# Media cabinet with two glazed doors

**Who and why**
- For people who watch television from a bed or a high seat and want players, discs and books in one plain piece of furniture.
- Sold flat-packed, 3,000 a year.

**Use**
- Television of up to 45 kg on top, feet up to 850 × 350 mm, standing 950 to 1,200 mm above the floor.
- Two players side by side, each up to 370 wide, 120 high and 330 deep, worked by remote control and kept cool.
- Behind the doors, three levels for disc cases 190 high, and for books. Each level carries 15 kg and sags 3 mm at most; two can be moved 25 mm up or down.
- Plugs 55 mm across reach every player and level.
- Doors open 95° or more, stay shut, and open with a pull under 20 N.

**Limits**
- Width 1,100 mm; reach from the wall 530 mm, all projections included.
- 90 mm clear underneath for cleaning.
- Mass 45 kg; flat carton within 1,200 × 1,050 × 200 mm.
- Heated homes, 30 to 65% humidity.

**Safety**
- Must not tip when a 25 kg child hangs on an open door of the empty cabinet. Wall fixings may be supplied.
- Stays square under a 150 N sideways push at the top.
- Safety glass only.

**Look**
- Dark wood. Each door reads as a small window with four lights.
- No hinge or screw head seen from the front.

**Assembly**
- Two adults with common hand tools; a drill only for the wall.

**Cost**
- Shop price €399; €130 packed at the factory gate.

**Maker**
- A medium-sized furniture works that presses, veneers, turns, bends, machines, upholsters and sprays. Suppliers offer metal pressing and casting, plastics moulding, glass, board, solid timber and fittings.

# The design

## What the loads ask for

The television puts 450 N on the top, perhaps all of it near mid-width. Each shelf carries 150 N over nearly the full width, so stiffness decides there, not strength.

The child on a door is the hard case. With the door square to the front, 245 N acts about 0.41 m ahead of the front feet: 100 N·m. The empty cabinet weighs 387 N, about 0.15 m behind those feet with the door open, which gives 58 N·m back. It would tip, so a wall tie is part of the product.

Humidity is the quiet load. Pine moves about 1.1% across the grain over a year, and almost nothing along it. Wide pieces must be free to move or be made of plywood.

## Players above, discs below

Players could go behind the doors too, but dark glass weakens a remote's signal and a closed case keeps heat in. They get two open bays under the top. Each is 421 wide, 152 high and 397 deep, which leaves 67 behind a 330 mm player for plugs.

Two bays and an 18 mm divider make 860 between the posts. Posts of 40 and a top overhanging 25 at each side bring the width to 990. Upwards there are 104 clear, a 40 rail, a 706 door opening, an 18 shelf, a 152 bay, a 30 rail and a 20 top: 1,070 in all.

## Side frames that ship flat

A solid pine side 400 deep would move 4.4 mm against the shelf fixed across it. Instead, each side is a frame of two posts and two rails round a 15 mm plywood panel, which can be glued in all round.

Shipping the frames in pieces would add eight bolted joints for the buyer. Glued at the factory, a frame is only 40 thick. The panel lies flush with the posts inside, so shelves need no notches and hinge plates have a flat seat.

The panel must go in the right way up, or its holes miss the bay shelf. Its lower tongue is 4 longer than the upper one, and only the lower rail has a groove deep enough for it.

## Joints the buyer makes

Four pine rails join the frames. Each end has an M6 bolt into a cross dowel, with an 8 mm wooden dowel beside it to stop the rail turning. The bay shelf is held by four cams from below, where they don't show.

A 4 mm plywood back with 24 screws is there to keep the case square. Under 150 N the shear along its 920 width is 0.16 N/mm, or about 36 N on a screw at the widest pitch of 220. Corner brackets would show in the open bays.

## A top that can move

The top is edge-glued pine, 20 thick. On its own over 860, with 450 N in the middle, it sees 97,000 N·mm and about 3.6 MPa at the weakest section, far below the 40 MPa or so at which knotty pine breaks.

Its bolt rows are 360 apart and that width moves 4 mm. Round holes in the front rail keep the front edge in place; slots in the rear rail allow 4 each way. The divider's two dowels also run in slots.

## Shelves

Loose shelves are 18 mm plywood with a pine front strip, 355 deep in all. With a stiffness of 6,000 MPa, 150 N spread over 850 gives 1.2 mm of sag. Chipboard at 2,500 MPa would give 2.8 at once and pass 3 as it creeps.

Each shelf lies on four pins in recesses that stop it sliding, and has three heights 32 apart.

## One pane, four lights

Four panes in each door would mean eight panes and 32 stops per cabinet. The cost aim decides for one tempered pane per door, with 8 mm pine bars lapped into the frame in front of it: two panes and eight stops.

The door is 20 thick: lip 8, squeezed foam tape 1, glass 3, stop 8. Rubber blocks keep 1.5 round the pane. Stiles and rails are 50 wide with glued mortise and tenon joints. The four stiles across the front swell about 2 mm together, against three gaps of 3.

Butt hinges would show their knuckles, so the doors hang on concealed cup hinges, which stop at 110°. They are unsprung; a 15 N magnetic catch holds each door shut. It acts at the upper corner, so a small pine stop lies 0.5 behind the lower corners.

## Making it at 3,000 a year

No piece earns a die or a mould. Pine is sawn from planed stock, then grooved, tapered and rebated on the router. That asks for round-ended grooves and mortises, and lap corners that match the cutter. Plywood parts are routed from stock thicknesses, with pine strips on the front edges that show. Edge holes are bored in jigs at stock drill sizes. Wood is stained dark and lacquered, with glue faces left bare.

Glass is bought cut to size and tempered. Knobs, hinges, catches, bolts, cams, pins and the tie are catalogue parts, so they carry no tooling.

## Order of assembly

The factory glues the side frames and doors, glazes the doors, and fits the front strips and the top's inserts.

At home the divider and catches go on the bay shelf, which is cammed to the left frame. The four rails are bolted on and the bottom slides into its grooves. The right frame, door stop, top and back follow, then shelves and doors. Last, the tie is threaded through its two brackets and drawn tight from above.

## Check against the brief

- **Television:** met by calculation at 45 kg; the top is 990 × 430 for feet of 850 × 350, at 1,070 high, within 950 to 1,200.
- **Players:** sizes met; 421 × 152 × 397, with an open front and a hole behind each. Cooling is to be tested.
- **Storage:** met; at least 211 clear, under the catches, with the shelves at their middle heights. Shelves move 32 up or down, which can leave a level beside them too low for disc cases.
- **Sag:** met by calculation; 1.2 × 1.8 for creep = about 2.2 mm of the 3 allowed. The 12 mm bottom spans only 320 between its rails and sags less. Long-term creep is to be tested.
- **Plugs:** met; 63 mm holes in both bays and at all three levels.
- **Doors:** 110° for 95°, met; a pull of about 15 N, under the 20, to be tested.
- **Width and reach:** met; 990 of 1,100, and 478 of 530 from the wall to the knobs with the back 50 off the wall.
- **Clearance below:** met, 104 for 90.
- **Mass:** met, 39.5 of 45 kg.
- **Carton:** met before packing; the layers add up to about 142 of 200, and the largest pieces are 1,050 long and 920 wide, within 1,200 × 1,050.
- **Humidity:** met by calculation at the doors, about 2 of 9 mm, and at the top, whose whole movement of 4 mm fits the 4 that the slots allow each way.
- **Tipping:** met only with the tie fitted. It carries (100 − 58) / 1.02 = about 41 N of its 500. The hinge screws are to be tested, and so is the plug in each kind of wall it is offered for.
- **Sideways push:** to be tested.
- **Safety glass, look, tools:** met; tempered panes, four lights in each dark door, no hinge or screw head in front, and joints for hex key and screwdriver.
- **Cost:** not costed; parts, work and packing must be added up against €130, and the shop price against €399, before release. Single panes, plywood panels and catalogue fittings serve it.

Weak spots I accept:

- Full-width hi-fi units of 430 don't fit the bays.
- A loose shelf doesn't slide straight out until both doors are unclipped.
- Bolt heads show, sunk and blackened, on the cabinet's sides.
- Hinge-plate screws, cam studs and inserts go only 11 to 13 into wood and need pull tests, as do the nailed glides and glass stops. This one stays open: whatever pulls out needs a longer fitting, in thicker wood where it would come through.
- A side panel can still be slid in with its holes outward, though that shows before the frame is closed.

design.py (build123d, millimetres) builds the pieces and their assembly, and ends with product, the parts list, where each made piece names the folder of its shop programs. Its other words: bodies: what moves as one, the first standing still; joins: how the copies of a body hold; joints: a tree, each at 0 in the pose drawn; stops: copies that meet at the end of a range; loops: pins that close a linkage; order: each copy with the way it comes from, and how far; show: about six seconds of the product at work; in_place: wound, tied or threaded where it sits; carries: the load of its use; yearly: how many are made in a year; spec: the ratings, loads, sizes and flows of such a product. Part 1 of 2:

FILE: design.py
"""Ready-to-assemble media cabinet in stained pine: two open bays over two glazed doors."""
from build123d import *


# Case
WIDTH, DEPTH, HEIGHT = 990, 430, 1070
TOP, OVERHANG = 20, 20  # the top's thickness, and how far it stands out in front
POST, FOOT, TAPER = 40, 30, 80
SPAN, SIDE = 860, 320  # between the posts: across, and from front to rear
SETBACK = 3  # front rails, bay shelf and doors lie behind the posts' faces
EASE, POST_EASE = 2, 1.5  # radius of the case's edges, and round the posts' heads
UPPER_RAIL, LOWER_RAIL, BASE_Z = 30, 40, 104
BOARD = 18  # shelves and divider
CABLE_HOLE = 63
VENT_ZS = (255, 495, 735)  # a hole for cords and air at each level behind the doors' meeting stiles
LIPPING, SHELF_LIPPING = 15, 10  # pine strips on the front edges of the plywood
SIDE_RAIL, SIDE_RAIL_HEIGHT = 30, 70
PANEL, BOTTOM, BACK = 15, 12, 4  # plywood
GROOVE, GROOVE_DEPTH, TONGUE = 6.5, 7, 6  # a tongue is as thick as it is long
PANEL_KEY = 4  # a side panel's lower tongue and its groove are so much deeper, so it can't go in upside down
END_PLAY = 0.5  # round the bottom, between divider and rails, at the glass stops and the door stop
BACK_LAP = 30  # the back covers so much of each rear post
NOTCH_RADIUS = 7  # where the divider passes the rear rail
SHELF_DEPTH, SHELF_PLAY, SHELF_ZS = 345, 2, (370, 610)
RECESS_LENGTH, RECESS_WIDTH, RECESS_DEPTH = 16, 8, 3  # under a shelf, for each pin

# Doors
DOOR_HEIGHT, GAP, STILE, MUNTIN, DOOR_EASE = 700, 3, 50, 30, 1.5
DOOR, LIP, REBATE = 20, 8, 7  # thickness; the lip in front of the glass, and its width
GLASS, GLASS_ROOM = 3, 1.5
TAPE, TAPE_WIDTH, BED = 1.5, 5, 1  # foam tape between lip and glass, and what it is squeezed to
DOOR_STOP_LENGTH, DOOR_STOP_HEIGHT = 100, 10
MORTISE, MORTISE_DEPTH, TENON_LENGTH = 6, 21, 20
LAP, LAP_RADIUS = 4, 3.5  # half laps at the muntins' ends
GLUE_ROOM = 0.2  # beside a tenon, a lap or the side panel

# Knobs
KNOB_LENGTH, KNOB_BELLY, KNOB_END, KNOB_CROWN, KNOB_EASE, KNOB_Z = 35, 17.5, 10, 0.5, 1.5, 620
KNOB_REACH, KNOB_FOOT, KNOB_RIM, KNOB_WAIST = 18, 14, 1.5, 8
KNOB_THREAD, KNOB_THREAD_DEPTH = 4, 12  # M4

# Concealed four-pin hinge: 35 mm cup with the 48/6 screw pattern, plate on the 32 mm system
CUP, CUP_DEPTH, CUP_EDGE, CUP_PLAY = 35, 13, 4, 0.5
CUP_SCREWS, CUP_SCREW_OFFSET, CUP_FLANGE, CUP_MOUTH, CUP_FLOOR = 48, 6, 2, 30, 0.6
SYSTEM_PITCH, SYSTEM_LINE, SYSTEM_HOLE, SYSTEM_DEPTH = 32, 37, 5, 12
HINGE_SPACING, HINGE_PLATE, HINGE_ARM, OPENING = 500, 3, 14, 110
OUTER_LINK = (11, -5.5), (-6, -9), 3.1  # its pins in the arm and in the cup, from the middle of the cup's mouth; its bow
INNER_LINK = (2, 9), (-10.5, -1.5), 7
LINK_WIDTH, LINK_WEB, LINK_EYE, LINK_PIN = 11.5, 2, 4, 2.5

# Knock-down fittings: 8 x 30 dowels, 15 mm cams, M6 bolts with 10 mm cross dowels
DOWEL, DOWEL_LENGTH, DOWEL_DEPTH = 8, 30, 16
FIT = 0.1  # taken off the diameter of dowels, cams, studs and pins
CAM, CAM_DEPTH, CAM_EDGE, STUD_HOLE = 15, 14, 24, 8
BOLT, BOLT_LENGTH, BOLT_HOLE, BOLT_DEPTH, HEAD_BORE, HEAD_DEPTH = 6, 80, 6.6, 48, 18, 3
NUT, NUT_DEPTH, NUT_END = 10, 22, 35
BOLT_EDGE, BOLT_IN, DOWEL_IN = 15, 25, 10  # in a long rail: from its outer edge, and from its inner face
SIDE_DOWELS = (30, 50)  # from a side rail's outer edge
INSERT, INSERT_LENGTH, INSERT_HOLE, INSERT_DEPTH = 10, 13, 8, 15  # M6 screw-in nuts under the top
TOP_BOLT_LENGTH, TOP_BOLT_XS, TOP_DOWEL_YS = 40, (-360, 360), (-48, 48)
SWELL = 4  # the top is fast in front, and slots let it move so far each way at the rear rail and the divider
BAY_CAM_YS, BAY_DOWEL_YS = (-112, 112), (-80, 80)
BAY_DOWEL_SHIFT = 4  # toward the shelf, so that the holes in the side panel are blind

# Screws and small fittings
SCREW, CUP_SCREW, LONG_SCREW = 3, 3.5, 4
PILOTS, SCREW_PLAY = {SCREW: 2, CUP_SCREW: 2.4, LONG_SCREW: 2.8}, 0.5
SHORT_PILOT_DEPTH, PILOT_DEPTH, LONG_PILOT_DEPTH = 15, 17, 27
BACK_XS, BACK_ZS = (-330, -110, 110, 330), range(160, 1001, 168)
DIVIDER_SCREW_YS = (-110, 130)
CATCH_X, CATCH_SCREWS, CATCH_REACH, CATCH_FLANGE = 16.5, 18, 22, 2
STRIKE, STRIKE_DROP = 2, 21
STOP_SCREW_XS, STOP_SCREW_IN = (-25, 25), 11.5  # the door stop's: along the rail, and from its inner face
LONG_BRADS, SHORT_BRADS = (-200, 0, 200), (-100, 100)
GLIDE, WASHER = 3, 1

# Anti-tip kit, as fitted: one bracket on the rear rail, one on the wall, and a strap through both
BRACKET, BRACKET_WIDTH = 2, 18
BRACKET_DROP, BRACKET_EYE = 9, 12  # from a bracket's screw down to its leg, and out to where the strap bears
STRAP, STRAP_WIDTH, STRAP_LOOP, WALL_GAP = 1.5, 7.6, 6, 50  # the gap behind the back leaves room for skirting and cords

# Places that follow from the sizes
BOTH = (-1, 1)
LEFT, RIGHT = BOTH
FRONT, REAR = BOTH
INNER_X, INNER_Y = SPAN / 2, SIDE / 2
POST_X, POST_Y = INNER_X + POST / 2, INNER_Y + POST / 2
REAR_Y = INNER_Y + POST
FRONT_Y = SETBACK - REAR_Y
PANEL_GROOVE_X = PANEL - TONGUE + GROOVE / 2  # from a side frame's inner face
CASE_Z = HEIGHT - TOP
FLOOR_Z = BASE_Z + LOWER_RAIL
BOTTOM_GROOVE_Z = LOWER_RAIL - BOTTOM + GROOVE / 2  # from the lower rails' underside
DOOR_Z = FLOOR_Z + GAP + DOOR_HEIGHT / 2
UNDER_BAY_Z = FLOOR_Z + DOOR_HEIGHT + 2 * GAP
BAY_Z = UNDER_BAY_Z + BOARD / 2
BAY_FLOOR_Z = UNDER_BAY_Z + BOARD
BAY_HEIGHT = CASE_Z - UPPER_RAIL - BAY_FLOOR_Z
BOLT_ZS = (BASE_Z + BOLT_EDGE, CASE_Z - BOLT_EDGE)
PANEL_Z, PANEL_HEIGHT = (BASE_Z + CASE_Z) / 2, CASE_Z - BASE_Z - 2 * (SIDE_RAIL_HEIGHT - TONGUE)
SYSTEM_Y = FRONT_Y + DOOR + SYSTEM_LINE
HINGE_ZS = (DOOR_Z - HINGE_SPACING / 2, DOOR_Z + HINGE_SPACING / 2)
PLATE_ZS = [z + k * SYSTEM_PITCH / 2 for z in HINGE_ZS for k in BOTH]
PIN_YS, PIN_ZS = (SYSTEM_Y, -SYSTEM_Y), [z + k * SYSTEM_PITCH for z in SHELF_ZS for k in (-1, 0, 1)]
SHELF_LENGTH, SHELF_Y = SPAN - 2 * SHELF_PLAY, SHELF_LIPPING - INNER_Y
RECESSES = [(side * SHELF_LENGTH / 2, y - SHELF_Y, 0) for side in BOTH for y in PIN_YS]
STRAP_Z = CASE_Z - UPPER_RAIL / 2
BACK_X = INNER_X + BACK_LAP / 2
BACK_SCREWS = [(x, z) for x in (-BACK_X, BACK_X) for z in BACK_ZS]
BACK_SCREWS += [(x, z) for x in BACK_XS for z in (BASE_Z + LOWER_RAIL / 2, BAY_Z, STRAP_Z)]
CATCH_Y = FRONT_Y + DOOR + STRIKE
CATCH_SCREW_XS = [s * CATCH_X + k * CATCH_SCREWS / 2 for s in BOTH for k in BOTH]
DOOR_WIDTH = (SPAN - 3 * GAP) / 2
DOOR_X = (GAP + DOOR_WIDTH) / 2
SIGHT_WIDTH, SIGHT_HEIGHT = DOOR_WIDTH - 2 * STILE, DOOR_HEIGHT - 2 * STILE  # inside a door's frame
LIGHT_WIDTH = (SIGHT_WIDTH - MUNTIN) / 2
TENON_WIDTH = STILE - REBATE
CUP_X = CUP_EDGE + CUP / 2
KNOB_X = (GAP + STILE) / 2
STRIKE_Z = UNDER_BAY_Z - GAP - STRIKE_DROP
STOP = DOOR - LIP - BED - GLASS
PANE_WIDTH, PANE_HEIGHT = (sight + 2 * (REBATE - GLASS_ROOM) for sight in (SIGHT_WIDTH, SIGHT_HEIGHT))
PLATE_PLACE = Pos(-CUP_X - GAP, SYSTEM_LINE)  # a hinge's plate, from its cup
FRAME_DOWEL_ZS = {"Lower side rail": [BASE_Z + d for d in SIDE_DOWELS], "Upper side rail": [CASE_Z - d for d in SIDE_DOWELS]}

X, Y, Z = Vector(1, 0, 0), Vector(0, 1, 0), Vector(0, 0, 1)
MIN, MID, MAX = Align.MIN, Align.CENTER, Align.MAX


def facing(normal, *point):
    """The place of a hole or a fastener at a point of a face that looks along normal."""
    return Plane(point, z_dir=normal).location


def bore(normal, diameter, depth, points):
    """Holes in the face that looks along normal."""
    with Locations([facing(normal, *p) for p in points]):
        Hole(diameter / 2, depth)


def countersink(normal, screw, points):
    """Through holes for countersunk wood screws."""
    with Locations([facing(normal, *p) for p in points]):
        CounterSinkHole((screw + SCREW_PLAY) / 2, screw, counter_sink_angle=90)


# ---- Side frames

def post(side, end):
    """A post, about its axis on the floor."""
    inner_x, inner_y = -side * POST / 2, -end * POST / 2
    with BuildPart() as part:
        for z, size in ((GLIDE, FOOT), (GLIDE + TAPER, POST), (CASE_Z, POST)):
            with BuildSketch(Plane.XY.offset(z)):
                RectangleRounded(size, size, EASE)
        loft(ruled=True)
        fillet(part.edges().group_by(Axis.Z)[-1], POST_EASE)
        with BuildSketch(Plane((inner_x + side * PANEL_GROOVE_X, inner_y, PANEL_Z), x_dir=Z, z_dir=Y * end)):
            SlotCenterToCenter(PANEL_HEIGHT, GROOVE)
        extrude(amount=GROOVE_DEPTH, mode=Mode.SUBTRACT)
        for zs in FRAME_DOWEL_ZS.values():
            bore(Y * -end, DOWEL, DOWEL_DEPTH, [(inner_x + side * SIDE_RAIL / 2, inner_y, z) for z in zs])
        bore(X * -side, DOWEL, DOWEL_DEPTH, [(inner_x, inner_y + end * DOWEL_IN, z) for z in BOLT_ZS])
        with Locations([facing(X * side, -inner_x, inner_y + end * BOLT_IN, z) for z in BOLT_ZS]):
            CounterBoreHole(BOLT_HOLE / 2, HEAD_BORE / 2, HEAD_DEPTH)
        if end == REAR:
            bore(Y, PILOTS[SCREW], PILOT_DEPTH, [(side * (BACK_X - POST_X), POST / 2, z) for z in BACK_ZS])
    return part.part


def make_left_front_post():
    return post(LEFT, FRONT)


def make_right_front_post():
    return post(RIGHT, FRONT)


def make_left_rear_post():
    return post(LEFT, REAR)


def make_right_rear_post():
    return post(RIGHT, REAR)


def make_upper_side_rail():
    """Along y, with its inner face at x = 0, its outer edge at z = 0 and the panel's groove in the other edge."""
    with BuildPart() as part:
        with BuildSketch(Plane.XZ):
            RectangleRounded(SIDE_RAIL, SIDE_RAIL_HEIGHT, EASE, align=MIN)
            with Locations((PANEL_GROOVE_X, SIDE_RAIL_HEIGHT)):
                Rectangle(GROOVE, GROOVE_DEPTH, align=(MID, MAX), mode=Mode.SUBTRACT)
        extrude(amount=INNER_Y, both=True)
        for end in BOTH:
            bore(Y * end, DOWEL, DOWEL_DEPTH, [(SIDE_RAIL / 2, end * INNER_Y, z) for z in SIDE_DOWELS])
    return part.part


def make_lower_side_rail():
    with BuildPart() as part:
        add(make_upper_side_rail())
        with Locations((PANEL_GROOVE_X, 0, SIDE_RAIL_HEIGHT)):
            Box(GROOVE, SIDE, GROOVE_DEPTH + PANEL_KEY, align=(MID, MID, MAX), mode=Mode.SUBTRACT)
        with Locations((0, 0, BOTTOM_GROOVE_Z)):
            Box(GROOVE_DEPTH, SIDE, GROOVE, align=(MIN, MID, MID), mode=Mode.SUBTRACT)
    return part.part


def make_side_panel():
    """Its inner face, at x = 0, is flush with the posts'. Both rows of system holes are alike, so it serves either side."""
    with BuildPart() as part:
        with BuildSketch(Plane.YZ.offset(PANEL)) as tongue:
            with Locations((0, PANEL_Z - PANEL_KEY / 2)):
                Rectangle(SIDE + 2 * TONGUE, PANEL_HEIGHT + PANEL_KEY)
            chamfer(tongue.vertices().group_by(Axis.Y)[0], 2 * TONGUE)  # so that the long tongue passes the posts
        extrude(amount=-TONGUE)
        with Locations((PANEL, 0, PANEL_Z)):
            Box(PANEL, SIDE - 2 * GLUE_ROOM, PANEL_HEIGHT - 2 * (TONGUE + GLUE_ROOM), align=(MAX, MID, MID))
        bore(-X, SYSTEM_HOLE, SYSTEM_DEPTH, [(0, y, z) for y in PIN_YS for z in PLATE_ZS + PIN_ZS])
        bore(-X, SYSTEM_HOLE, SYSTEM_DEPTH, [(0, y, BAY_Z) for y in BAY_CAM_YS])
        bore(-X, DOWEL, DOWEL_DEPTH - BAY_DOWEL_SHIFT, [(0, y, BAY_Z) for y in BAY_DOWEL_YS])
    return part.part


# ---- Between the side frames: bottom, loose shelves, rear rails

def long_rail(height, end, grooved=False):
    """Along x, with its inner face at y = 0 and its outer edge, where the cross dowels go in, at z = 0."""
    with BuildPart() as part:
        Box(SPAN, POST - SETBACK if end == FRONT else POST, height, align=(MID, MAX, MIN))
        if end == FRONT:
            fillet(part.faces().sort_by(Axis.Y)[0].edges(), EASE)
        else:
            bore(-Y, PILOTS[SCREW], PILOT_DEPTH, [(x, -POST, height / 2) for x in BACK_XS])
        if grooved:
            with Locations((0, 0, BOTTOM_GROOVE_Z)):
                Box(SPAN, GROOVE_DEPTH, GROOVE, align=(MID, MAX, MID), mode=Mode.SUBTRACT)
        for side in BOTH:
            bore(X * side, DOWEL, DOWEL_DEPTH, [(side * INNER_X, -DOWEL_IN, BOLT_EDGE)])
            bore(X * side, BOLT_HOLE, BOLT_DEPTH, [(side * INNER_X, -BOLT_IN, BOLT_EDGE)])
            bore(-Z, NUT, NUT_DEPTH, [(side * (INNER_X - NUT_END), -BOLT_IN, 0)])
    return part.part


def make_lower_front_rail():
    with BuildPart() as part:
        add(long_rail(LOWER_RAIL, FRONT, grooved=True))
        bore(Z, PILOTS[SCREW], PILOT_DEPTH, [(x, -STOP_SCREW_IN, LOWER_RAIL) for x in STOP_SCREW_XS])
    return part.part


def make_lower_rear_rail():
    return long_rail(LOWER_RAIL, REAR, grooved=True)


def make_upper_front_rail():
    with BuildPart() as part:
        add(long_rail(UPPER_RAIL, FRONT))
        with Locations([(x, -POST / 2, UPPER_RAIL) for x in TOP_BOLT_XS]):
            CounterBoreHole(BOLT_HOLE / 2, HEAD_BORE / 2, HEAD_DEPTH)
    return part.part


def make_upper_rear_rail():
    with BuildPart() as part:
        add(long_rail(UPPER_RAIL, REAR))
        bore(-Y, PILOTS[LONG_SCREW], LONG_PILOT_DEPTH, [(0, -POST, UPPER_RAIL / 2)])  # anti-tip bracket
        for width, depth in ((HEAD_BORE, HEAD_DEPTH), (BOLT_HOLE, UPPER_RAIL)):
            with BuildSketch(Plane.XY.offset(UPPER_RAIL)):
                with Locations([(x, -POST / 2) for x in TOP_BOLT_XS]):
                    SlotCenterToCenter(2 * SWELL, width, rotation=90)
            extrude(amount=-depth, mode=Mode.SUBTRACT)
    return part.part


def make_door_stop():
    """Lies on the lower front rail, flush with its inner face at y = 0, and backs the doors' lower corners."""
    with BuildPart() as part:
        Box(DOOR_STOP_LENGTH, POST - SETBACK - DOOR - END_PLAY, DOOR_STOP_HEIGHT, align=(MID, MAX, MIN))
        fillet(part.edges().filter_by(Axis.X), DOOR_EASE)
        countersink(Z, SCREW, [(x, -STOP_SCREW_IN, DOOR_STOP_HEIGHT) for x in STOP_SCREW_XS])
    return part.part


def make_bottom():
    """A tongue runs all round, cut off at the corners to pass the posts."""
    with BuildPart() as part:
        with BuildSketch() as tongue:
            Rectangle(SPAN + 2 * TONGUE, SIDE + 2 * TONGUE)
            chamfer(tongue.vertices(), 2 * TONGUE)
        extrude(amount=TONGUE)
        Box(SPAN - 2 * END_PLAY, SIDE - 2 * END_PLAY, BOTTOM, align=(MID, MID, MIN))
    return part.part


def make_bay_shelf():
    with BuildPart() as part:
        with Locations((0, REAR_Y)):
            Box(SPAN, REAR_Y - FRONT_Y - LIPPING, BOARD, align=(MID, MAX, MIN))
        for side in BOTH:
            bore(-Z, CAM, CAM_DEPTH, [(side * (INNER_X - CAM_EDGE), y, 0) for y in BAY_CAM_YS])
            bore(X * side, STUD_HOLE, CAM_EDGE, [(side * INNER_X, y, BOARD / 2) for y in BAY_CAM_YS])
            bore(X * side, DOWEL, DOWEL_DEPTH + BAY_DOWEL_SHIFT, [(side * INNER_X, y, BOARD / 2) for y in BAY_DOWEL_YS])
        countersink(-Z, LONG_SCREW, [(0, y, 0) for y in DIVIDER_SCREW_YS])
        bore(-Z, PILOTS[SCREW], SHORT_PILOT_DEPTH, [(x, CATCH_Y + CATCH_REACH, 0) for x in CATCH_SCREW_XS])
        bore(Y, PILOTS[SCREW], PILOT_DEPTH, [(x, REAR_Y, BOARD / 2) for x in BACK_XS])
    return part.part


def make_divider():
    height = BAY_HEIGHT + UPPER_RAIL
    with BuildPart() as part:
        with BuildSketch(Plane.YZ):
            with Locations((REAR_Y, height)):
                Rectangle(SIDE + POST - END_PLAY, height, align=MAX)
                RectangleRounded(2 * (POST + NOTCH_RADIUS), 2 * (UPPER_RAIL + END_PLAY), NOTCH_RADIUS, mode=Mode.SUBTRACT)
        extrude(amount=BOARD / 2, both=True)
        bore(Z, DOWEL, DOWEL_DEPTH, [(0, y, height) for y in TOP_DOWEL_YS])
        bore(-Z, PILOTS[LONG_SCREW], LONG_PILOT_DEPTH, [(0, y, 0) for y in DIVIDER_SCREW_YS])
    return part.part


def make_shelf():
    """The pins lie in recesses, so that the shelf can't be dragged off them."""
    with BuildPart() as part:
        Box(SHELF_LENGTH, SHELF_DEPTH, BOARD, align=(MID, MIN, MIN))
        with BuildSketch():
            with Locations(RECESSES):
                SlotOverall(2 * RECESS_LENGTH, RECESS_WIDTH)
        extrude(amount=RECESS_DEPTH, mode=Mode.SUBTRACT)
    return part.part


def lipping(length, width=LIPPING):
    """Along x, with its glue face at y = 0."""
    with BuildPart() as part:
        Box(length, width, BOARD, align=(MID, MAX, MID))
        fillet(part.faces().sort_by(Axis.Y)[0].edges(), EASE)
    return part.part


def make_bay_lipping():
    return lipping(SPAN)


def make_divider_lipping():
    return lipping(BAY_HEIGHT - END_PLAY)


def make_shelf_lipping():
    return lipping(SHELF_LENGTH, SHELF_LIPPING)


def make_back():
    with BuildPart() as part:
        with Locations((0, 0, BASE_Z)):
            Box(SPAN + 2 * BACK_LAP, BACK, CASE_Z - BASE_Z, align=(MID, MAX, MIN))
        bore(Y, CABLE_HOLE, BACK, [(side * (SPAN + BOARD) / 4, 0, BAY_FLOOR_Z + BAY_HEIGHT / 2) for side in BOTH])
        bore(Y, CABLE_HOLE, BACK, [(0, 0, z) for z in VENT_ZS])
        countersink(Y, SCREW, [(x, 0, z) for x, z in BACK_SCREWS])
        bore(Y, LONG_SCREW + SCREW_PLAY, BACK, [(0, 0, STRAP_Z)])
    return part.part


def make_top():
    """Cut from a panel of pine staves along x, which are edge-glued and sanded flat beforehand."""
    with BuildPart() as part:
        with Locations((0, -REAR_Y - OVERHANG)):
            Box(WIDTH, DEPTH, TOP, align=(MID, MIN, MIN))
        fillet(part.edges(), EASE)
        bore(-Z, INSERT_HOLE, INSERT_DEPTH, [(x, end * POST_Y, 0) for x in TOP_BOLT_XS for end in BOTH])
        with BuildSketch():
            with Locations([(0, y) for y in TOP_DOWEL_YS]):
                SlotCenterToCenter(2 * SWELL, DOWEL, rotation=90)
        extrude(amount=DOWEL_DEPTH, mode=Mode.SUBTRACT)
    return part.part


# ---- Doors: every wooden piece has its front at y = 0

def lap_seat(x, z, turn=0):
    """Cuts the seat for a muntin's end behind the edge at x, z."""
    with BuildSketch(Plane.XZ.offset(-LIP), mode=Mode.PRIVATE) as seat:
        with Locations((x, z)):
            RectangleRounded(2 * REBATE, MUNTIN + GLUE_ROOM, LAP_RADIUS, rotation=turn)
    extrude(seat.sketch, LAP, mode=Mode.SUBTRACT)


def stile(inward):
    """Upright, with its outer edge at x = 0 and the glass toward inward."""
    with BuildPart() as part:
        with Locations((inward * STILE / 2, 0)):
            Box(STILE, DOOR, DOOR_HEIGHT, align=(MID, MIN, MID))
        fillet(part.faces().sort_by(Axis.Y)[0].edges(), DOOR_EASE)
        with Locations((inward * STILE, LIP)):
            Box(2 * REBATE, DOOR, DOOR_HEIGHT, align=(MID, MIN, MID), mode=Mode.SUBTRACT)
        with BuildSketch(Plane((inward * TENON_WIDTH, LIP + MORTISE / 2, 0), x_dir=Z, z_dir=X * -inward)):
            with GridLocations(DOOR_HEIGHT - TENON_WIDTH, 0, 2, 1):
                SlotCenterToCenter(TENON_WIDTH, MORTISE)
        extrude(amount=MORTISE_DEPTH, mode=Mode.SUBTRACT)
        lap_seat(inward * STILE, 0)
    return part.part


def make_hinge_stile():
    with BuildPart() as part:
        add(stile(RIGHT))
        for z in (-HINGE_SPACING / 2, HINGE_SPACING / 2):
            bore(Y, CUP, CUP_DEPTH, [(CUP_X, DOOR, z)])
            bore(Y, PILOTS[CUP_SCREW], SHORT_PILOT_DEPTH, [(CUP_X + CUP_SCREW_OFFSET, DOOR, z + k * CUP_SCREWS / 2) for k in BOTH])
    return part.part


def knob_stile(side):
    with BuildPart() as part:
        add(stile(side))
        bore(Y, KNOB_THREAD + SCREW_PLAY, DOOR, [(side * STILE / 2, DOOR, KNOB_Z - DOOR_Z)])
        bore(Y, PILOTS[SCREW], SHORT_PILOT_DEPTH, [(side * (CATCH_X - GAP / 2), DOOR, STRIKE_Z - DOOR_Z)])
    return part.part


def make_left_knob_stile():
    return knob_stile(LEFT)

def make_right_knob_stile():
    return knob_stile(RIGHT)


def make_door_rail():
    """Its outer edge is at z = 0. The long shoulder behind the lip fills the stile's rebate."""
    with BuildPart() as part:
        Box(SIGHT_WIDTH, LIP, STILE, align=(MID, MIN, MIN))
        fillet(part.faces().sort_by(Axis.Y)[0].edges(), DOOR_EASE)
        with Locations((0, LIP)):
            Box(SIGHT_WIDTH + 2 * REBATE, DOOR - LIP, TENON_WIDTH, align=(MID, MIN, MIN))
            Box(SIGHT_WIDTH + 2 * (REBATE + TENON_LENGTH), MORTISE - GLUE_ROOM, TENON_WIDTH, align=(MID, MIN, MIN))
        lap_seat(0, STILE, 90)
    return part.part


def muntin(length):
    """Along x, with a half lap at each end."""
    with BuildPart() as part:
        Box(length, LIP, MUNTIN, align=(MID, MIN, MID))
        fillet(part.faces().sort_by(Axis.Y)[0].edges(), DOOR_EASE)
        with BuildSketch(Plane.XZ.offset(-LIP)):
            RectangleRounded(length + 2 * (REBATE - GLUE_ROOM), MUNTIN, LAP_RADIUS)
        extrude(amount=LAP)
    return part.part


def make_cross_muntin():
    return muntin(LIGHT_WIDTH)


def make_upright_muntin():
    with BuildPart() as part:
        add(muntin(SIGHT_HEIGHT))
        for edge in BOTH:
            lap_seat(0, edge * MUNTIN / 2, 90)
    return part.part


def make_long_stop():
    with BuildPart() as part:
        Box(REBATE, STOP, SIGHT_HEIGHT + 2 * (REBATE - END_PLAY), align=(MID, MIN, MID))
    return part.part


def make_short_stop():
    with BuildPart() as part:
        Box(SIGHT_WIDTH - 2 * END_PLAY, STOP, REBATE, align=(MID, MIN, MID))
    return part.part


# ---- Bought parts

def make_knob():
    """A solid barrel along x on a waisted stem, whose foot lies on z = 0."""
    end, belly = KNOB_LENGTH / 2, KNOB_BELLY / 2
    with BuildPart() as part:
        with BuildSketch(Plane.XY.offset(KNOB_REACH)) as half:
            with BuildLine():
                flank = ThreePointArc((KNOB_CROWN - end, KNOB_END / 2), (0, belly), (end - KNOB_CROWN, KNOB_END / 2))
                Polyline(flank @ 1, (end, 0), (-end, 0), flank @ 0)
            make_face()
            fillet(half.vertices().group_by(Axis.Y)[-1], KNOB_EASE)
        revolve(axis=Axis(Z * KNOB_REACH, X))
        with BuildSketch(Plane.XZ):
            with BuildLine():
                cove = TangentArc((KNOB_WAIST / 2, KNOB_REACH / 3), (KNOB_FOOT / 2, KNOB_RIM), tangent=(0, -1))
                Polyline(cove @ 1, (KNOB_FOOT / 2, 0), (0, 0), (0, KNOB_REACH), (KNOB_WAIST / 2, KNOB_REACH), cove @ 0)
            make_face()
        revolve(axis=Axis.Z)
        Hole(KNOB_THREAD / 2, KNOB_THREAD_DEPTH)
    return part.part


def make_pane():
    with BuildPart() as part:
        Box(PANE_WIDTH, GLASS, PANE_HEIGHT, align=(MID, MIN, MID))
    return part.part


def make_glazing_tape():
    """Runs round the lip under the pane's rim; it has its free thickness here."""
    with BuildPart() as part:
        with BuildSketch(Plane.XZ):
            Rectangle(PANE_WIDTH, PANE_HEIGHT)
            Rectangle(PANE_WIDTH - 2 * TAPE_WIDTH, PANE_HEIGHT - 2 * TAPE_WIDTH, mode=Mode.SUBTRACT)
        extrude(amount=-TAPE)
    return part.part


def make_glazing_block():
    """Keeps the room between the pane's edge, at z = 0, and the rebate."""
    with BuildPart() as part:
        Box(25, GLASS, GLASS_ROOM, align=(MID, MIN, MAX))
    return part.part


def make_hinge_cup():
    """Like the links and the arm, about the middle of the cup's mouth: x toward the knob, y into the case."""
    depth = CUP_DEPTH - CUP_PLAY
    with BuildPart() as part:
        with Locations(facing(Y, 0, 0, 0)):
            Cylinder((CUP - CUP_PLAY) / 2, depth, align=(MID, MID, MAX))
        with BuildSketch(Plane.XZ):
            with Locations((CUP_SCREW_OFFSET, 0)):
                RectangleRounded(18, CUP_SCREWS + 14, 6)
        extrude(amount=-CUP_FLANGE)
        with Locations((CUP_MOUTH / 2, CUP_FLOOR - depth)):
            Box(CUP_MOUTH, DOOR, LINK_WIDTH + FIT, align=(MAX, MIN, MID), mode=Mode.SUBTRACT)
            Box(CUP_MOUTH / 2, DOOR, HINGE_ARM + CUP_PLAY, align=(MAX, MIN, MID), mode=Mode.SUBTRACT)
        with Locations(OUTER_LINK[1], INNER_LINK[1]):
            Cylinder((LINK_PIN - FIT) / 2, HINGE_ARM)
        countersink(Y, CUP_SCREW, [(CUP_SCREW_OFFSET, CUP_FLANGE, k * CUP_SCREWS / 2) for k in BOTH])
    return part.part


def hinge_link(arm_pin, cup_pin, bow):
    web = SagittaArc(arm_pin, cup_pin, bow)
    with BuildPart() as part:
        with BuildSketch():
            SlotArc(web, LINK_WEB)
            with Locations(arm_pin, cup_pin):
                Circle(LINK_EYE / 2)
                Circle(LINK_PIN / 2, mode=Mode.SUBTRACT)
        extrude(amount=LINK_WIDTH / 2, both=True)
    return part.part


def make_outer_link():
    return hinge_link(*OUTER_LINK)


def make_inner_link():
    return hinge_link(*INNER_LINK)


def make_hinge_arm():
    """The cranked arm. Both links hang in its forked nose."""
    foot = HINGE_PLATE - CUP_X - GAP
    with BuildPart() as part:
        with BuildSketch():
            Polygon((8.5, -5.5), (13.5, -5.5), (13.5, 8), (7, 21), (-9, 31), (-9, 67), (foot, 67), (foot, 19),
                    (-8, 17), (0.5, 7), (9.5, 4), align=None)
            with Locations(OUTER_LINK[0], INNER_LINK[0]):
                Circle(LINK_PIN)
        extrude(amount=HINGE_ARM / 2, both=True)
        Box(CUP, 2 * CUP_DEPTH, LINK_WIDTH + FIT, mode=Mode.SUBTRACT)
        with Locations(OUTER_LINK[0], INNER_LINK[0]):
            Cylinder((LINK_PIN - FIT) / 2, HINGE_ARM)
        with Locations(PLATE_PLACE):
            add(make_hinge_plate(), mode=Mode.SUBTRACT)
    return part.part


def make_hinge_plate():
    """Lies on x = 0, with its screws at y = 0. The arm clips over its saddle."""
    with BuildPart() as part:
        with BuildSketch(Plane.YZ):
            RectangleRounded(20, SYSTEM_PITCH + 18, 4)
        extrude(amount=HINGE_PLATE)
        with Locations((0, -14)):
            Box(11, 44, 9, align=(MIN, MIN, MID))
        with Locations([facing(X, HINGE_PLATE, 0, k * SYSTEM_PITCH / 2) for k in BOTH]):
            CounterSinkHole(3.25, 4, HINGE_PLATE, 90)
    return part.part


def turned(*outline):
    """A round fitting about z, from the (radius, z) corners of its outline."""
    with BuildPart() as part:
        with BuildSketch(Plane.XZ):
            Polygon((0, outline[0][1]), *outline, (0, outline[-1][1]), align=None)
        revolve(axis=Axis.Z)
    return part.part


def make_wood_screw(d, length):
    return turned((d, 0), (d / 2, -d / 2), (d / 2, 1.2 * d - length), (0.1, -length))


def make_plate_screw():
    return turned((4, 0), (3.15, -0.85), (3.15, -13), (2.3, -14))


def make_knob_screw():
    return turned((2.5, 3.1), (4, 1.4), (4, 0), (2, 0), (2, -30))


def make_strap_screw():
    return turned((2.6, 3.5), (4, 2), (4, 0), (2.1, 0), (2.1, -28.6), (0.4, -32))


def make_wall_screw():
    return turned((3, 4), (4.55, 2.3), (4.55, 0), (2.4, 0), (2.4, -46.2), (0.5, -50))


def ring(outside, inside, length):
    with BuildPart() as part:
        Cylinder(outside / 2, length, align=(MID, MID, MIN))
        Hole(inside / 2)
    return part.part


def make_knob_washer():
    return ring(12, 4.3, WASHER)


def make_insert():
    return ring(INSERT, BOLT, INSERT_LENGTH)


def make_wall_plug():
    return ring(8, 3.6, 40)


def make_dowel():
    r, half = (DOWEL - FIT) / 2, DOWEL_LENGTH / 2
    return turned((r - 1, half), (r, half - 1), (r, 1 - half), (r - 1, -half))


def make_brad():
    return turned((1.3, 0.5), (1.3, 0), (0.7, 0), (0.7, -23), (0.1, -25))


def make_glide():
    with BuildPart() as part:
        Cone(8, 7, GLIDE, align=(MID, MID, MAX))
        CounterBoreHole(0.8, 2, GLIDE / 2)
    return part.part


def make_glide_nail():
    return turned((1.8, 0.5), (1.8, 0), (0.8, 0), (0.8, -18), (0.1, -20))


def make_cam_stud():
    """Its shoulder is at z = 0, and its head ends at the cam's axis."""
    r, neck, head = (STUD_HOLE - FIT) / 2, CAM_EDGE - 8, CAM_EDGE - 3
    return turned((3.25, CAM_EDGE), (3.25, head), (1.9, head), (1.9, neck), (r, neck), (r, 0), (3, 0), (3, -10), (2.3, -11))


def make_cam():
    """Locked: the stud lies along +x, and the mouth that let its head in is turned to -x."""
    with BuildPart() as part:  # the spiral ramp that draws the stud in is drawn round
        with Locations((0, 0, BOARD / 2)):
            Cylinder((CAM - FIT) / 2, CAM_DEPTH, align=(MID, MID, MAX))
            Box(9, 1.5, 4, mode=Mode.SUBTRACT)
        with Locations((0, 0, 3.5)):
            Cylinder(4, CAM, align=(MID, MID, MAX), mode=Mode.SUBTRACT)
            Box(CAM, 7, CAM, align=(MAX, MID, MAX), mode=Mode.SUBTRACT)
        with Locations((0, 3.5)):
            Box(CAM, CAM, 4, align=(MID, MAX, MID), mode=Mode.SUBTRACT)
    return part.part


def make_bolt(length=BOLT_LENGTH):
    with BuildPart() as part:
        add(turned((8.5, 2.5), (8.5, 0), (BOLT / 2, 0), (BOLT / 2, -length)))
        with BuildSketch(Plane.XY.offset(2.5)):
            RegularPolygon(2, 6, major_radius=False)
        extrude(amount=-2.4, mode=Mode.SUBTRACT)
    return part.part


def make_cross_dowel():
    """Its thread runs along x, and its slot is on top."""
    with BuildPart() as part:
        with Locations((0, 0, BOLT_EDGE - NUT_DEPTH + 20)):
            Cylinder((NUT - FIT) / 2, 20, align=(MID, MID, MAX))
            Box(NUT, 1.5, 4, mode=Mode.SUBTRACT)
        bore(X, BOLT, NUT, [(NUT / 2, 0, 0)])
    return part.part


def make_shelf_pin():
    """Along x, with the peg behind x = 0 and the spoon's flat at z = 0."""
    with BuildPart() as part:
        add(turned((2.5, 12), (3.5, 10), (3.5, 0), (SYSTEM_HOLE / 2, 0), (SYSTEM_HOLE / 2, -10)), rotation=(0, 90, 0))
        with Locations((1, 0)):
            Box(12, 8, 4, align=(MIN, MID, MIN), mode=Mode.SUBTRACT)
    return part.part


def make_catch():
    """Hangs under z = 0, with its two pole tips at y = 0."""
    with BuildPart() as part:
        with Locations((0, 1)):
            Box(30, 14, 14, align=(MID, MIN, MAX))
            Box(30, CATCH_REACH + 5, CATCH_FLANGE, align=(MID, MIN, MAX))
        with Locations((0, 0, -7), (0, 0, -12)):
            Box(20, 1, 1.5, align=(MID, MIN, MAX))
        countersink(-Z, SCREW, [(k * CATCH_SCREWS / 2, CATCH_REACH, -CATCH_FLANGE) for k in BOTH])
    return part.part


def make_strike():
    with BuildPart() as part:
        with BuildSketch(Plane.XZ):
            RectangleRounded(20, 40, 3)
        extrude(amount=STRIKE)
        countersink(Y, SCREW, [(0, 0, 0)])
    return part.part


def make_strap_bracket():
    """An angle that lies on y = 0, about its screw, with a slot for the strap in its leg."""
    with BuildPart() as part:
        with Locations((0, 0, -BRACKET_DROP)):
            Box(BRACKET_WIDTH, BRACKET, BRACKET_DROP + 8, align=(MID, MIN, MIN))
            Box(BRACKET_WIDTH, BRACKET_EYE + 4, BRACKET, align=(MID, MIN, MID))
            with Locations((0, BRACKET_EYE)):
                Box(STRAP_WIDTH + 1, 4, BRACKET, align=(MID, MAX, MID), mode=Mode.SUBTRACT)
        bore(Y, 5, BRACKET, [(0, BRACKET, 0)])
    return part.part


def make_strap():
    """A toothed nylon tie, drawn tight through both brackets and trimmed, with its lock on top."""
    with BuildPart() as part:
        with BuildSketch(Plane.YZ):
            eye = RectangleRounded(WALL_GAP - 2 * BRACKET_EYE, STRAP_LOOP, BRACKET)
            offset(amount=STRAP)
            add(eye, mode=Mode.SUBTRACT)
        extrude(amount=STRAP_WIDTH / 2, both=True)
        with BuildSketch(Plane.XY.offset(STRAP_LOOP / 2)):
            Rectangle(STRAP_WIDTH + 2 * STRAP, 4 * STRAP)
            Rectangle(STRAP_WIDTH, 2 * STRAP, mode=Mode.SUBTRACT)
        extrude(amount=STRAP_LOOP)
    return part.part


def door(side):
    """The middle of a door's face, with x from hinge to knob: the right door is the left one turned over."""
    return Location((side * DOOR_X, FRONT_Y, DOOR_Z), (0, 0 if side == LEFT else 180, 0))


def side_frame(side):
    """The middle of a side frame's inner face, on the floor, with x pointing outward."""
    return Location((side * INNER_X, 0, 0), (0, 0, 180 if side == LEFT else 0))


HINGES = [door(s) * Pos(CUP_X - DOOR_WIDTH / 2, DOOR, k * HINGE_SPACING / 2) for s in BOTH for k in BOTH]
KNOBS = [Location((s * KNOB_X, FRONT_Y, KNOB_Z), (90, 0, 90)) for s in BOTH]
FRAME_DOWELS = [(s, end, rail, z) for s in BOTH for end in BOTH for rail, zs in FRAME_DOWEL_ZS.items() for z in zs]
BAY_CAMS = [Plane((s * (INNER_X - CAM_EDGE), y, BAY_Z), x_dir=X * s, z_dir=-Z) for s in BOTH for y in BAY_CAM_YS]
BRACKETS = [Pos(0, REAR_Y + BACK, STRAP_Z), Location((0, REAR_Y + BACK + WALL_GAP, STRAP_Z), (0, 0, 180))]
BLOCKS = [Rot(0, a, 0) * Pos(k * PANE_WIDTH / 4, LIP + BED, -PANE_HEIGHT / 2) for a in (0, 180) for k in BOTH]
BLOCKS += [Rot(0, a, 0) * Pos(0, LIP + BED, -PANE_WIDTH / 2) for a in (90, -90)]
BRADS = [facing(X * -k, k * SIGHT_WIDTH / 2, DOOR - STOP / 2, z) for k in BOTH for z in LONG_BRADS]
BRADS += [facing(Z * -k, x, DOOR - STOP / 2, k * SIGHT_HEIGHT / 2) for k in BOTH for x in SHORT_BRADS]
CUP_HOLES = [facing(Y, CUP_SCREW_OFFSET, CUP_FLANGE, k * CUP_SCREWS / 2) for k in BOTH]

if __name__ == "__main__":
    dowel, stud, brad = make_dowel(), make_cam_stud(), make_brad()
    back_screw, catch_screw = make_wood_screw(SCREW, 20), make_wood_screw(SCREW, 16)
    assembly = Compound(children=[
        Pos(-POST_X, -POST_Y) * make_left_front_post(),  # Left front post-1
        Pos(POST_X, -POST_Y) * make_right_front_post(),  # Right front post-1
        Pos(-POST_X, POST_Y) * make_left_rear_post(),  # Left rear post-1
        Pos(POST_X, POST_Y) * make_right_rear_post(),  # Right rear post-1
        *[side_frame(s) * Pos(0, 0, BASE_Z) * make_lower_side_rail() for s in BOTH],  # Lower side rail
        *[side_frame(s) * Location((0, 0, CASE_Z), (180, 0, 0)) * make_upper_side_rail() for s in BOTH],  # Upper side rail
        *[side_frame(s) * make_side_panel() for s in BOTH],  # Side panel
        Pos(0, -INNER_Y, BASE_Z) * make_lower_front_rail(),  # Lower front rail-1
        Pos(0, -INNER_Y, FLOOR_Z) * make_door_stop(),  # Door stop-1
        Location((0, INNER_Y, BASE_Z), (0, 0, 180)) * make_lower_rear_rail(),  # Lower rear rail-1
        Location((0, -INNER_Y, CASE_Z), (0, 180, 0)) * make_upper_front_rail(),  # Upper front rail-1
        Location((0, INNER_Y, CASE_Z), (180, 0, 0)) * make_upper_rear_rail(),  # Upper rear rail-1
        Pos(0, 0, FLOOR_Z - BOTTOM) * make_bottom(),  # Bottom-1
        Pos(0, 0, UNDER_BAY_Z) * make_bay_shelf(),  # Bay shelf-1
        Pos(0, FRONT_Y + LIPPING, BAY_Z) * make_bay_lipping(),  # Bay lipping-1
        Pos(0, 0, BAY_FLOOR_Z) * make_divider(),  # Divider-1
        Location((0, END_PLAY - INNER_Y, BAY_FLOOR_Z + (BAY_HEIGHT - END_PLAY) / 2), (0, 90, 0)) * make_divider_lipping(),  # Divider lipping-1
        Pos(0, 0, CASE_Z) * make_top(),  # Top-1
        Pos(0, REAR_Y + BACK) * make_back(),  # Back-1
        *[Pos(0, SHELF_Y, z - RECESS_DEPTH) * make_shelf() for z in SHELF_ZS],  # Shelf
        *[Pos(0, SHELF_Y, z - RECESS_DEPTH + BOARD / 2) * make_shelf_lipping() for z in SHELF_ZS],  # Shelf lipping
        *[door(s) * Pos(-DOOR_WIDTH / 2, 0) * make_hinge_stile() for s in BOTH],  # Hinge stile
        Pos(-GAP / 2, FRONT_Y, DOOR_Z) * make_left_knob_stile(),  # Left knob stile-1
        Pos(GAP / 2, FRONT_Y, DOOR_Z) * make_right_knob_stile(),  # Right knob stile-1
        *[door(s) * Rot(0, a, 0) * Pos(0, 0, -DOOR_HEIGHT / 2) * make_door_rail() for s in BOTH for a in (0, 180)],  # Door rail
        *[door(s) * Rot(0, 90, 0) * make_upright_muntin() for s in BOTH],  # Upright muntin
        *[door(s) * Pos(k * (MUNTIN + LIGHT_WIDTH) / 2, 0) * make_cross_muntin() for s in BOTH for k in BOTH],  # Cross muntin
        *[door(s) * Pos(0, LIP) * make_glazing_tape() for s in BOTH],  # Glazing tape
        *[door(s) * place * make_glazing_block() for s in BOTH for place in BLOCKS],  # Glazing block
        *[door(s) * Pos(0, LIP + BED) * make_pane() for s in BOTH],  # Pane
        *[door(s) * Pos(k * (SIGHT_WIDTH + REBATE) / 2, DOOR - STOP) * make_long_stop() for s in BOTH for k in BOTH],  # Long stop
        *[door(s) * Pos(0, DOOR - STOP, k * (SIGHT_HEIGHT + REBATE) / 2) * make_short_stop() for s in BOTH for k in BOTH],  # Short stop
        *[door(s) * place * brad for s in BOTH for place in BRADS],  # Brad
        *[knob * make_knob() for knob in KNOBS],  # Knob
        *[knob * facing(-Z, 0, 0, -DOOR) * make_knob_washer() for knob in KNOBS],  # Knob washer
        *[knob * facing(-Z, 0, 0, -DOOR - WASHER) * make_knob_screw() for knob in KNOBS],  # Knob screw
        *[hinge * make_hinge_cup() for hinge in HINGES],  # Hinge cup
        *[hinge * make_outer_link() for hinge in HINGES],  # Outer link
        *[hinge * make_inner_link() for hinge in HINGES],  # Inner link
        *[hinge * make_hinge_arm() for hinge in HINGES],  # Hinge arm
        *[hinge * PLATE_PLACE * make_hinge_plate() for hinge in HINGES],  # Hinge plate
        *[hinge * hole * make_wood_screw(CUP_SCREW, 16) for hinge in HINGES for hole in CUP_HOLES],  # Cup screw
        *[facing(X * -s, s * (INNER_X - HINGE_PLATE), SYSTEM_Y, z) * make_plate_screw() for s in BOTH for z in PLATE_ZS],  # Plate screw
        *[Pos(s * CATCH_X, CATCH_Y, UNDER_BAY_Z) * make_catch() for s in BOTH],  # Catch
        *[Pos(s * CATCH_X, CATCH_Y, STRIKE_Z) * make_strike() for s in BOTH],  # Strike
        *[facing(-Z, x, CATCH_Y + CATCH_REACH, UNDER_BAY_Z - CATCH_FLANGE) * catch_screw for x in CATCH_SCREW_XS],  # Catch screw
        *[facing(Y, s * CATCH_X, CATCH_Y, STRIKE_Z) * catch_screw for s in BOTH],  # Strike screw
        *[Pos(x, -INNER_Y - STOP_SCREW_IN, FLOOR_Z + DOOR_STOP_HEIGHT) * make_wood_screw(SCREW, 25) for x in STOP_SCREW_XS],  # Stop screw
        *[facing(Y, s * (INNER_X + SIDE_RAIL / 2), end * INNER_Y, z) * dowel for s, end, _, z in FRAME_DOWELS],  # Frame dowel

        *[facing(X, s * INNER_X, end * (INNER_Y + DOWEL_IN), z) * dowel for s in BOTH for end in BOTH for z in BOLT_ZS],  # Rail dowel
        *[facing(X, s * (INNER_X - BAY_DOWEL_SHIFT), y, BAY_Z) * dowel for s in BOTH for y in BAY_DOWEL_YS],  # Bay dowel
        *[Pos(0, y, CASE_Z) * dowel for y in TOP_DOWEL_YS],  # Top dowel
        *[facing(X * s, s * (INNER_X + POST - HEAD_DEPTH), end * (INNER_Y + BOLT_IN), z) * make_bolt()
          for s in BOTH for z in BOLT_ZS for end in BOTH],  # Bolt
        *[Location((s * (INNER_X - NUT_END), end * (INNER_Y + BOLT_IN), z), (turn, 0, 0)) * make_cross_dowel()
          for s in BOTH for z, turn in zip(BOLT_ZS, (180, 0)) for end in BOTH],  # Cross dowel
        *[Pos(x, end * POST_Y, CASE_Z) * make_insert() for end in BOTH for x in TOP_BOLT_XS],  # Insert
        *[facing(-Z, x, end * POST_Y, CASE_Z - UPPER_RAIL + HEAD_DEPTH) * make_bolt(TOP_BOLT_LENGTH)
          for end in BOTH for x in TOP_BOLT_XS],  # Top bolt
        *[cam.location * make_cam() for cam in BAY_CAMS],  # Cam
        *[cam.location * facing(-X, CAM_EDGE, 0, 0) * stud for cam in BAY_CAMS],  # Cam stud
        *[facing(Y, x, REAR_Y + BACK, z) * back_screw for x, z in BACK_SCREWS],  # Back screw
        *[facing(-Z, 0, y, UNDER_BAY_Z) * make_wood_screw(LONG_SCREW, 40) for y in DIVIDER_SCREW_YS],  # Divider screw
        *[Location((s * INNER_X, y, z), (0, 0, 0 if s == LEFT else 180)) * make_shelf_pin()
          for s in BOTH for z in SHELF_ZS for y in PIN_YS],  # Shelf pin
        *[facing(-Z, s * POST_X, end * POST_Y, 0) * make_glide() for s in BOTH for end in BOTH],  # Glide
        *[facing(-Z, s * POST_X, end * POST_Y, GLIDE / 2) * make_glide_nail() for s in BOTH for end in BOTH],  # Glide nail
        *[bracket * make_strap_bracket() for bracket in BRACKETS],  # Strap bracket
        BRACKETS[0] * Pos(0, WALL_GAP / 2, -BRACKET_DROP) * make_strap(),  # Strap-1
        BRACKETS[0] * facing(Y, 0, BRACKET, 0) * make_strap_screw(),  # Strap screw-1
        BRACKETS[1] * facing(Y, 0, BRACKET, 0) * make_wall_screw(),  # Wall screw-1
        BRACKETS[1] * facing(-Y, 0, 0, 0) * make_wall_plug(),  # Wall plug-1
    ])


# ---- How it goes together

HAND = {LEFT: "Left", RIGHT: "Right"}
LINKAGE = ("Outer link", "Inner link", "Hinge arm")


def every(name, count):
    return [f"{name}-{n + 1}" for n in range(count)]


def half(name, side, count=1):
    """The copies of a piece on one side; the left ones come first."""
    return every(name, 2 * count)[:count] if side == LEFT else every(name, 2 * count)[count:]


def put(copies, way, travel=40):
    return {"put": copies, "from": way, "travel": travel}


def joined(these, those, how="glue"):
    return [[a, b, how] for a in these for b in those]


def posts(side):
    return {FRONT: f"{HAND[side]} front post-1", REAR: f"{HAND[side]} rear post-1"}


def side_joins(side):
    frame = half("Lower side rail", side) + half("Upper side rail", side) + list(posts(side).values())
    joins = joined(half("Side panel", side), frame)
    for n, (s, end, rail, _) in enumerate(FRAME_DOWELS, 1):
        if s == side:
            joins += joined([f"Frame dowel-{n}"], [posts(side)[end], *half(rail, side)])
    # The arm latches on its plate with a spring clip; its setting screws are left out
    joins += [[*clip, "clamp"] for clip in zip(half("Hinge arm", side, 2), half("Hinge plate", side, 2))]
    pins = half("Shelf pin", side, 4)
    return joins + joined(["Shelf-1"], pins[:2], "rests") + joined(["Shelf-2"], pins[2:], "rests")


def side_steps(side):
    front, rear = ([f"Frame dowel-{n}" for n, d in enumerate(FRAME_DOWELS, 1) if d[:2] == (side, end)] for end in BOTH)
    return {"group": f"{HAND[side]} side", "steps": [
        {"put": [posts(side)[FRONT]]},
        put(front, Y),
        put(half("Lower side rail", side) + half("Upper side rail", side), Y, 60),
        put(half("Side panel", side), Y, DEPTH),
        put(rear, Y),
        put([posts(side)[REAR]], Y),
        *[put(list(glide), -Z) for glide in zip(half("Glide", side, 2), half("Glide nail", side, 2))],
        put(half("Rail dowel", side, 4) + half("Bay dowel", side, 2) + half("Cam stud", side, 2), X * -side),
        put(half("Hinge plate", side, 2), X * -side),
        put(half("Plate screw", side, 4), X * -side),
    ]}


def door_joins(side):
    stiles = [*half("Hinge stile", side), f"{HAND[side]} knob stile-1"]
    rails, crosses = half("Door rail", side, 2), half("Cross muntin", side, 2)
    joins = joined(rails, stiles) + joined(half("Upright muntin", side), rails + crosses)
    joins += [[cross, upright, "glue"] for cross, upright in zip(crosses, stiles)]
    seats = sorted(2 * rails) + stiles
    joins += [[block, seat, "glue"] for block, seat in zip(half("Glazing block", side, len(BLOCKS)), seats)]
    return joins + joined(half("Glazing tape", side), rails + stiles)


def door_steps(side):
    hinges = zip(*(half(name, side, 2) for name in ("Hinge cup", *LINKAGE)))
    brads = zip(half("Brad", side, len(BRADS)), BRADS)
    return {"group": f"{HAND[side]} door", "steps": [
        {"put": half("Hinge stile", side)},
        put(half("Door rail", side, 2), X * -side),
        put([f"{HAND[side]} knob stile-1"], X * -side),
        put(half("Upright muntin", side), Y),
        put(half("Cross muntin", side, 2), Y),
        put(half("Glazing tape", side), Y),
        put(half("Glazing block", side, len(BLOCKS)), Y),
        put(half("Pane", side), Y),
        put(half("Long stop", side, 2), Y),
        put(half("Short stop", side, 2), Y),
        *[put([name], Plane(door(side) * place).z_dir) for name, place in brads],
        *[put(list(hinge), Y) for hinge in hinges],
        put(half("Cup screw", side, 4), Y),
        put(half("Strike", side), Y),
        put(half("Strike screw", side), Y),
        put(half("Knob", side), -Y),
        put(half("Knob washer", side), Y),
        put(half("Knob screw", side), Y),
    ]}


def swinging(side):
    """The names of the three bodies that move when a door opens."""
    return [f"{HAND[side].lower()} {name}" for name in ("outer links", "inner links", "door")]


def door_bodies(side):
    leaf = [copy for step in door_steps(side)["steps"] for copy in step["put"] if not copy.startswith(LINKAGE)]
    return dict(zip(swinging(side), (half("Outer link", side, 2), half("Inner link", side, 2), leaf)))


def pin_line(side, pin):
    """The upright line through this pin of both hinges of a door."""
    return {"at": (door(side) * Pos(CUP_X - DOOR_WIDTH / 2, DOOR) * Pos(*pin)).position, "axis": Z * side}


def door_joints(side):
    """The outer links carry the door forward and swing back again, so its turn on them is its whole opening."""
    outer, inner, leaf = swinging(side)
    return [{"name": outer, "type": "hinge", "on": "case", "moves": outer, **pin_line(side, OUTER_LINK[0])},
            {"name": inner, "type": "hinge", "on": "case", "moves": inner, **pin_line(side, INNER_LINK[0])},
            {"name": leaf, "type": "hinge", "on": outer, "moves": leaf, **pin_line(side, OUTER_LINK[1]),
             "range": [0, OPENING], "holds_by": half("Catch", side) + half("Strike", side)}]


def bolt(side):
    """Bolts the four long rails to one side."""
    nuts = half("Cross dowel", side, 4)
    return [put(nuts[:2], -Z), put(nuts[2:], Z), put(half("Bolt", side, 4), X * side, 100)]


def lock(side):
    """Each cam of one side is brought in from the front, goes over its stud's head and is given half a turn."""
    cams = zip(half("Cam", side, 2), [cam for cam in BAY_CAMS if cam.x_dir == X * side])
    return [{"put": [name], "turn": {"at": cam.origin, "axis": cam.z_dir, "angle": 180},
             "path": [Z * -100, Y * -DEPTH]} for name, cam in cams]


def made(material, finish, *names):
    return {name: {"folder": name.lower().replace(" ", "_"), "material": material, "finish": finish} for name in names}


def fitting(name, grams, material="steel", finish="zinc steel", **more):
    return {"bought": name, "material": material, "finish": finish, "grams": grams, **more}


def thread(d, pitch, start, end, male=True):
    return [{"male": male, "d": d, "pitch": pitch, "from": start, "to": end}]


STAIN = "#33200f stained pine"
HINGE = "concealed cup hinge 35 mm, four pins, inset, 110 degrees, unsprung, clip-on"
NAIL_GLIDE = "furniture glide 16 x 3 on a nail 1.6 x 20"

product = {
    "name": "Media cabinet with two glazed doors",
    "yearly": 3000,
    "pieces": {
        **made("pine", STAIN, "Left front post", "Right front post", "Left rear post", "Right rear post",
               "Lower side rail", "Upper side rail", "Lower front rail", "Lower rear rail", "Upper front rail", "Upper rear rail",
               "Top", "Door stop", "Bay lipping", "Divider lipping", "Shelf lipping",
               "Hinge stile", "Left knob stile", "Right knob stile", "Door rail",
               "Upright muntin", "Cross muntin", "Long stop", "Short stop"),
        **made("plywood", STAIN, "Side panel", "Bottom", "Bay shelf", "Divider", "Shelf", "Back"),
        "Knob": fitting("oval cabinet knob 35 x 17.5, solid zinc, M4", 44, "zinc", "#5a5040 antique bronze",
                        threads=thread(KNOB_THREAD, 0.7, Z * 0, Z * KNOB_THREAD_DEPTH, male=False)),
        "Pane": fitting(f"tempered grey glass {PANE_WIDTH:g} x {PANE_HEIGHT:g} x {GLASS}", 1540, "glass", "#0c0e0d smoked glass"),
        "Glazing tape": fitting("foam glazing tape 5 x 1.5, adhesive on one side", 3, "foam", "black foam"),
        "Glazing block": fitting("self-adhesive glazing block 25 x 3 x 1.5", 0.2, "rubber EPDM", "black rubber"),
        **{name: fitting(HINGE, grams, finish="nickel") for name, grams in zip(("Hinge cup", *LINKAGE), (25, 4, 5, 36))},
        "Hinge plate": fitting("clip mounting plate for cup hinge, holes 32", 18, finish="nickel"),
        "Catch": fitting("magnetic catch 15 N", 12, "ABS", "dark brown plastic"),
        "Strike": fitting("strike plate for magnetic catch 20 x 40", 12),
        **{f"{use} dowel": fitting("fluted beech dowel 8 x 30", 1, "beech", "beech") for use in ("Frame", "Rail", "Bay", "Top")},
        "Bolt": fitting("connector bolt M6x80, head 17, hex socket 4", 20, finish="blackened steel", threads=thread(BOLT, 1, Z * -40, Z * -BOLT_LENGTH)),
        "Cross dowel": fitting("cross dowel nut M6, 10 x 20", 10, threads=thread(BOLT, 1, X * -NUT / 2, X * NUT / 2, male=False)),
        "Top bolt": fitting("connector bolt M6x40, head 17, hex socket 4", 12, finish="blackened steel",
                            threads=thread(BOLT, 1, Z * -10, Z * -TOP_BOLT_LENGTH)),
        "Insert": fitting("screw-in insert nut for wood M6, 10 x 13", 4,
                          threads=thread(INSERT, -2.5, Z * 0, Z * INSERT_LENGTH) + thread(BOLT, 1, Z * 0, Z * INSERT_LENGTH, male=False)),
        "Cam": fitting("cam lock 15 for 18 mm board", 7, "zinc", "zinc"),
        "Cam stud": fitting("cam lock stud 24, Euro thread 6 x 11", 8, threads=thread(6, -2, Z * 0, Z * -11)),
        "Plate screw": fitting("Euro screw 6.3 x 14", 2, threads=thread(6.3, -2, Z * -1, Z * -14)),
        "Cup screw": {"bought": "WOOD 3.5x16"},
        "Catch screw": {"bought": "WOOD 3x16"},
        "Strike screw": {"bought": "WOOD 3x16"},
        "Stop screw": {"bought": "WOOD 3x25"},
        "Back screw": {"bought": "WOOD 3x20"},
        "Divider screw": {"bought": "WOOD 4x40"},
        "Knob screw": {"bought": "ISO7045 M4x30"},
        "Strap screw": {"bought": "TAPPING 4.2x32"},
        "Wall screw": {"bought": "TAPPING 4.8x50"},
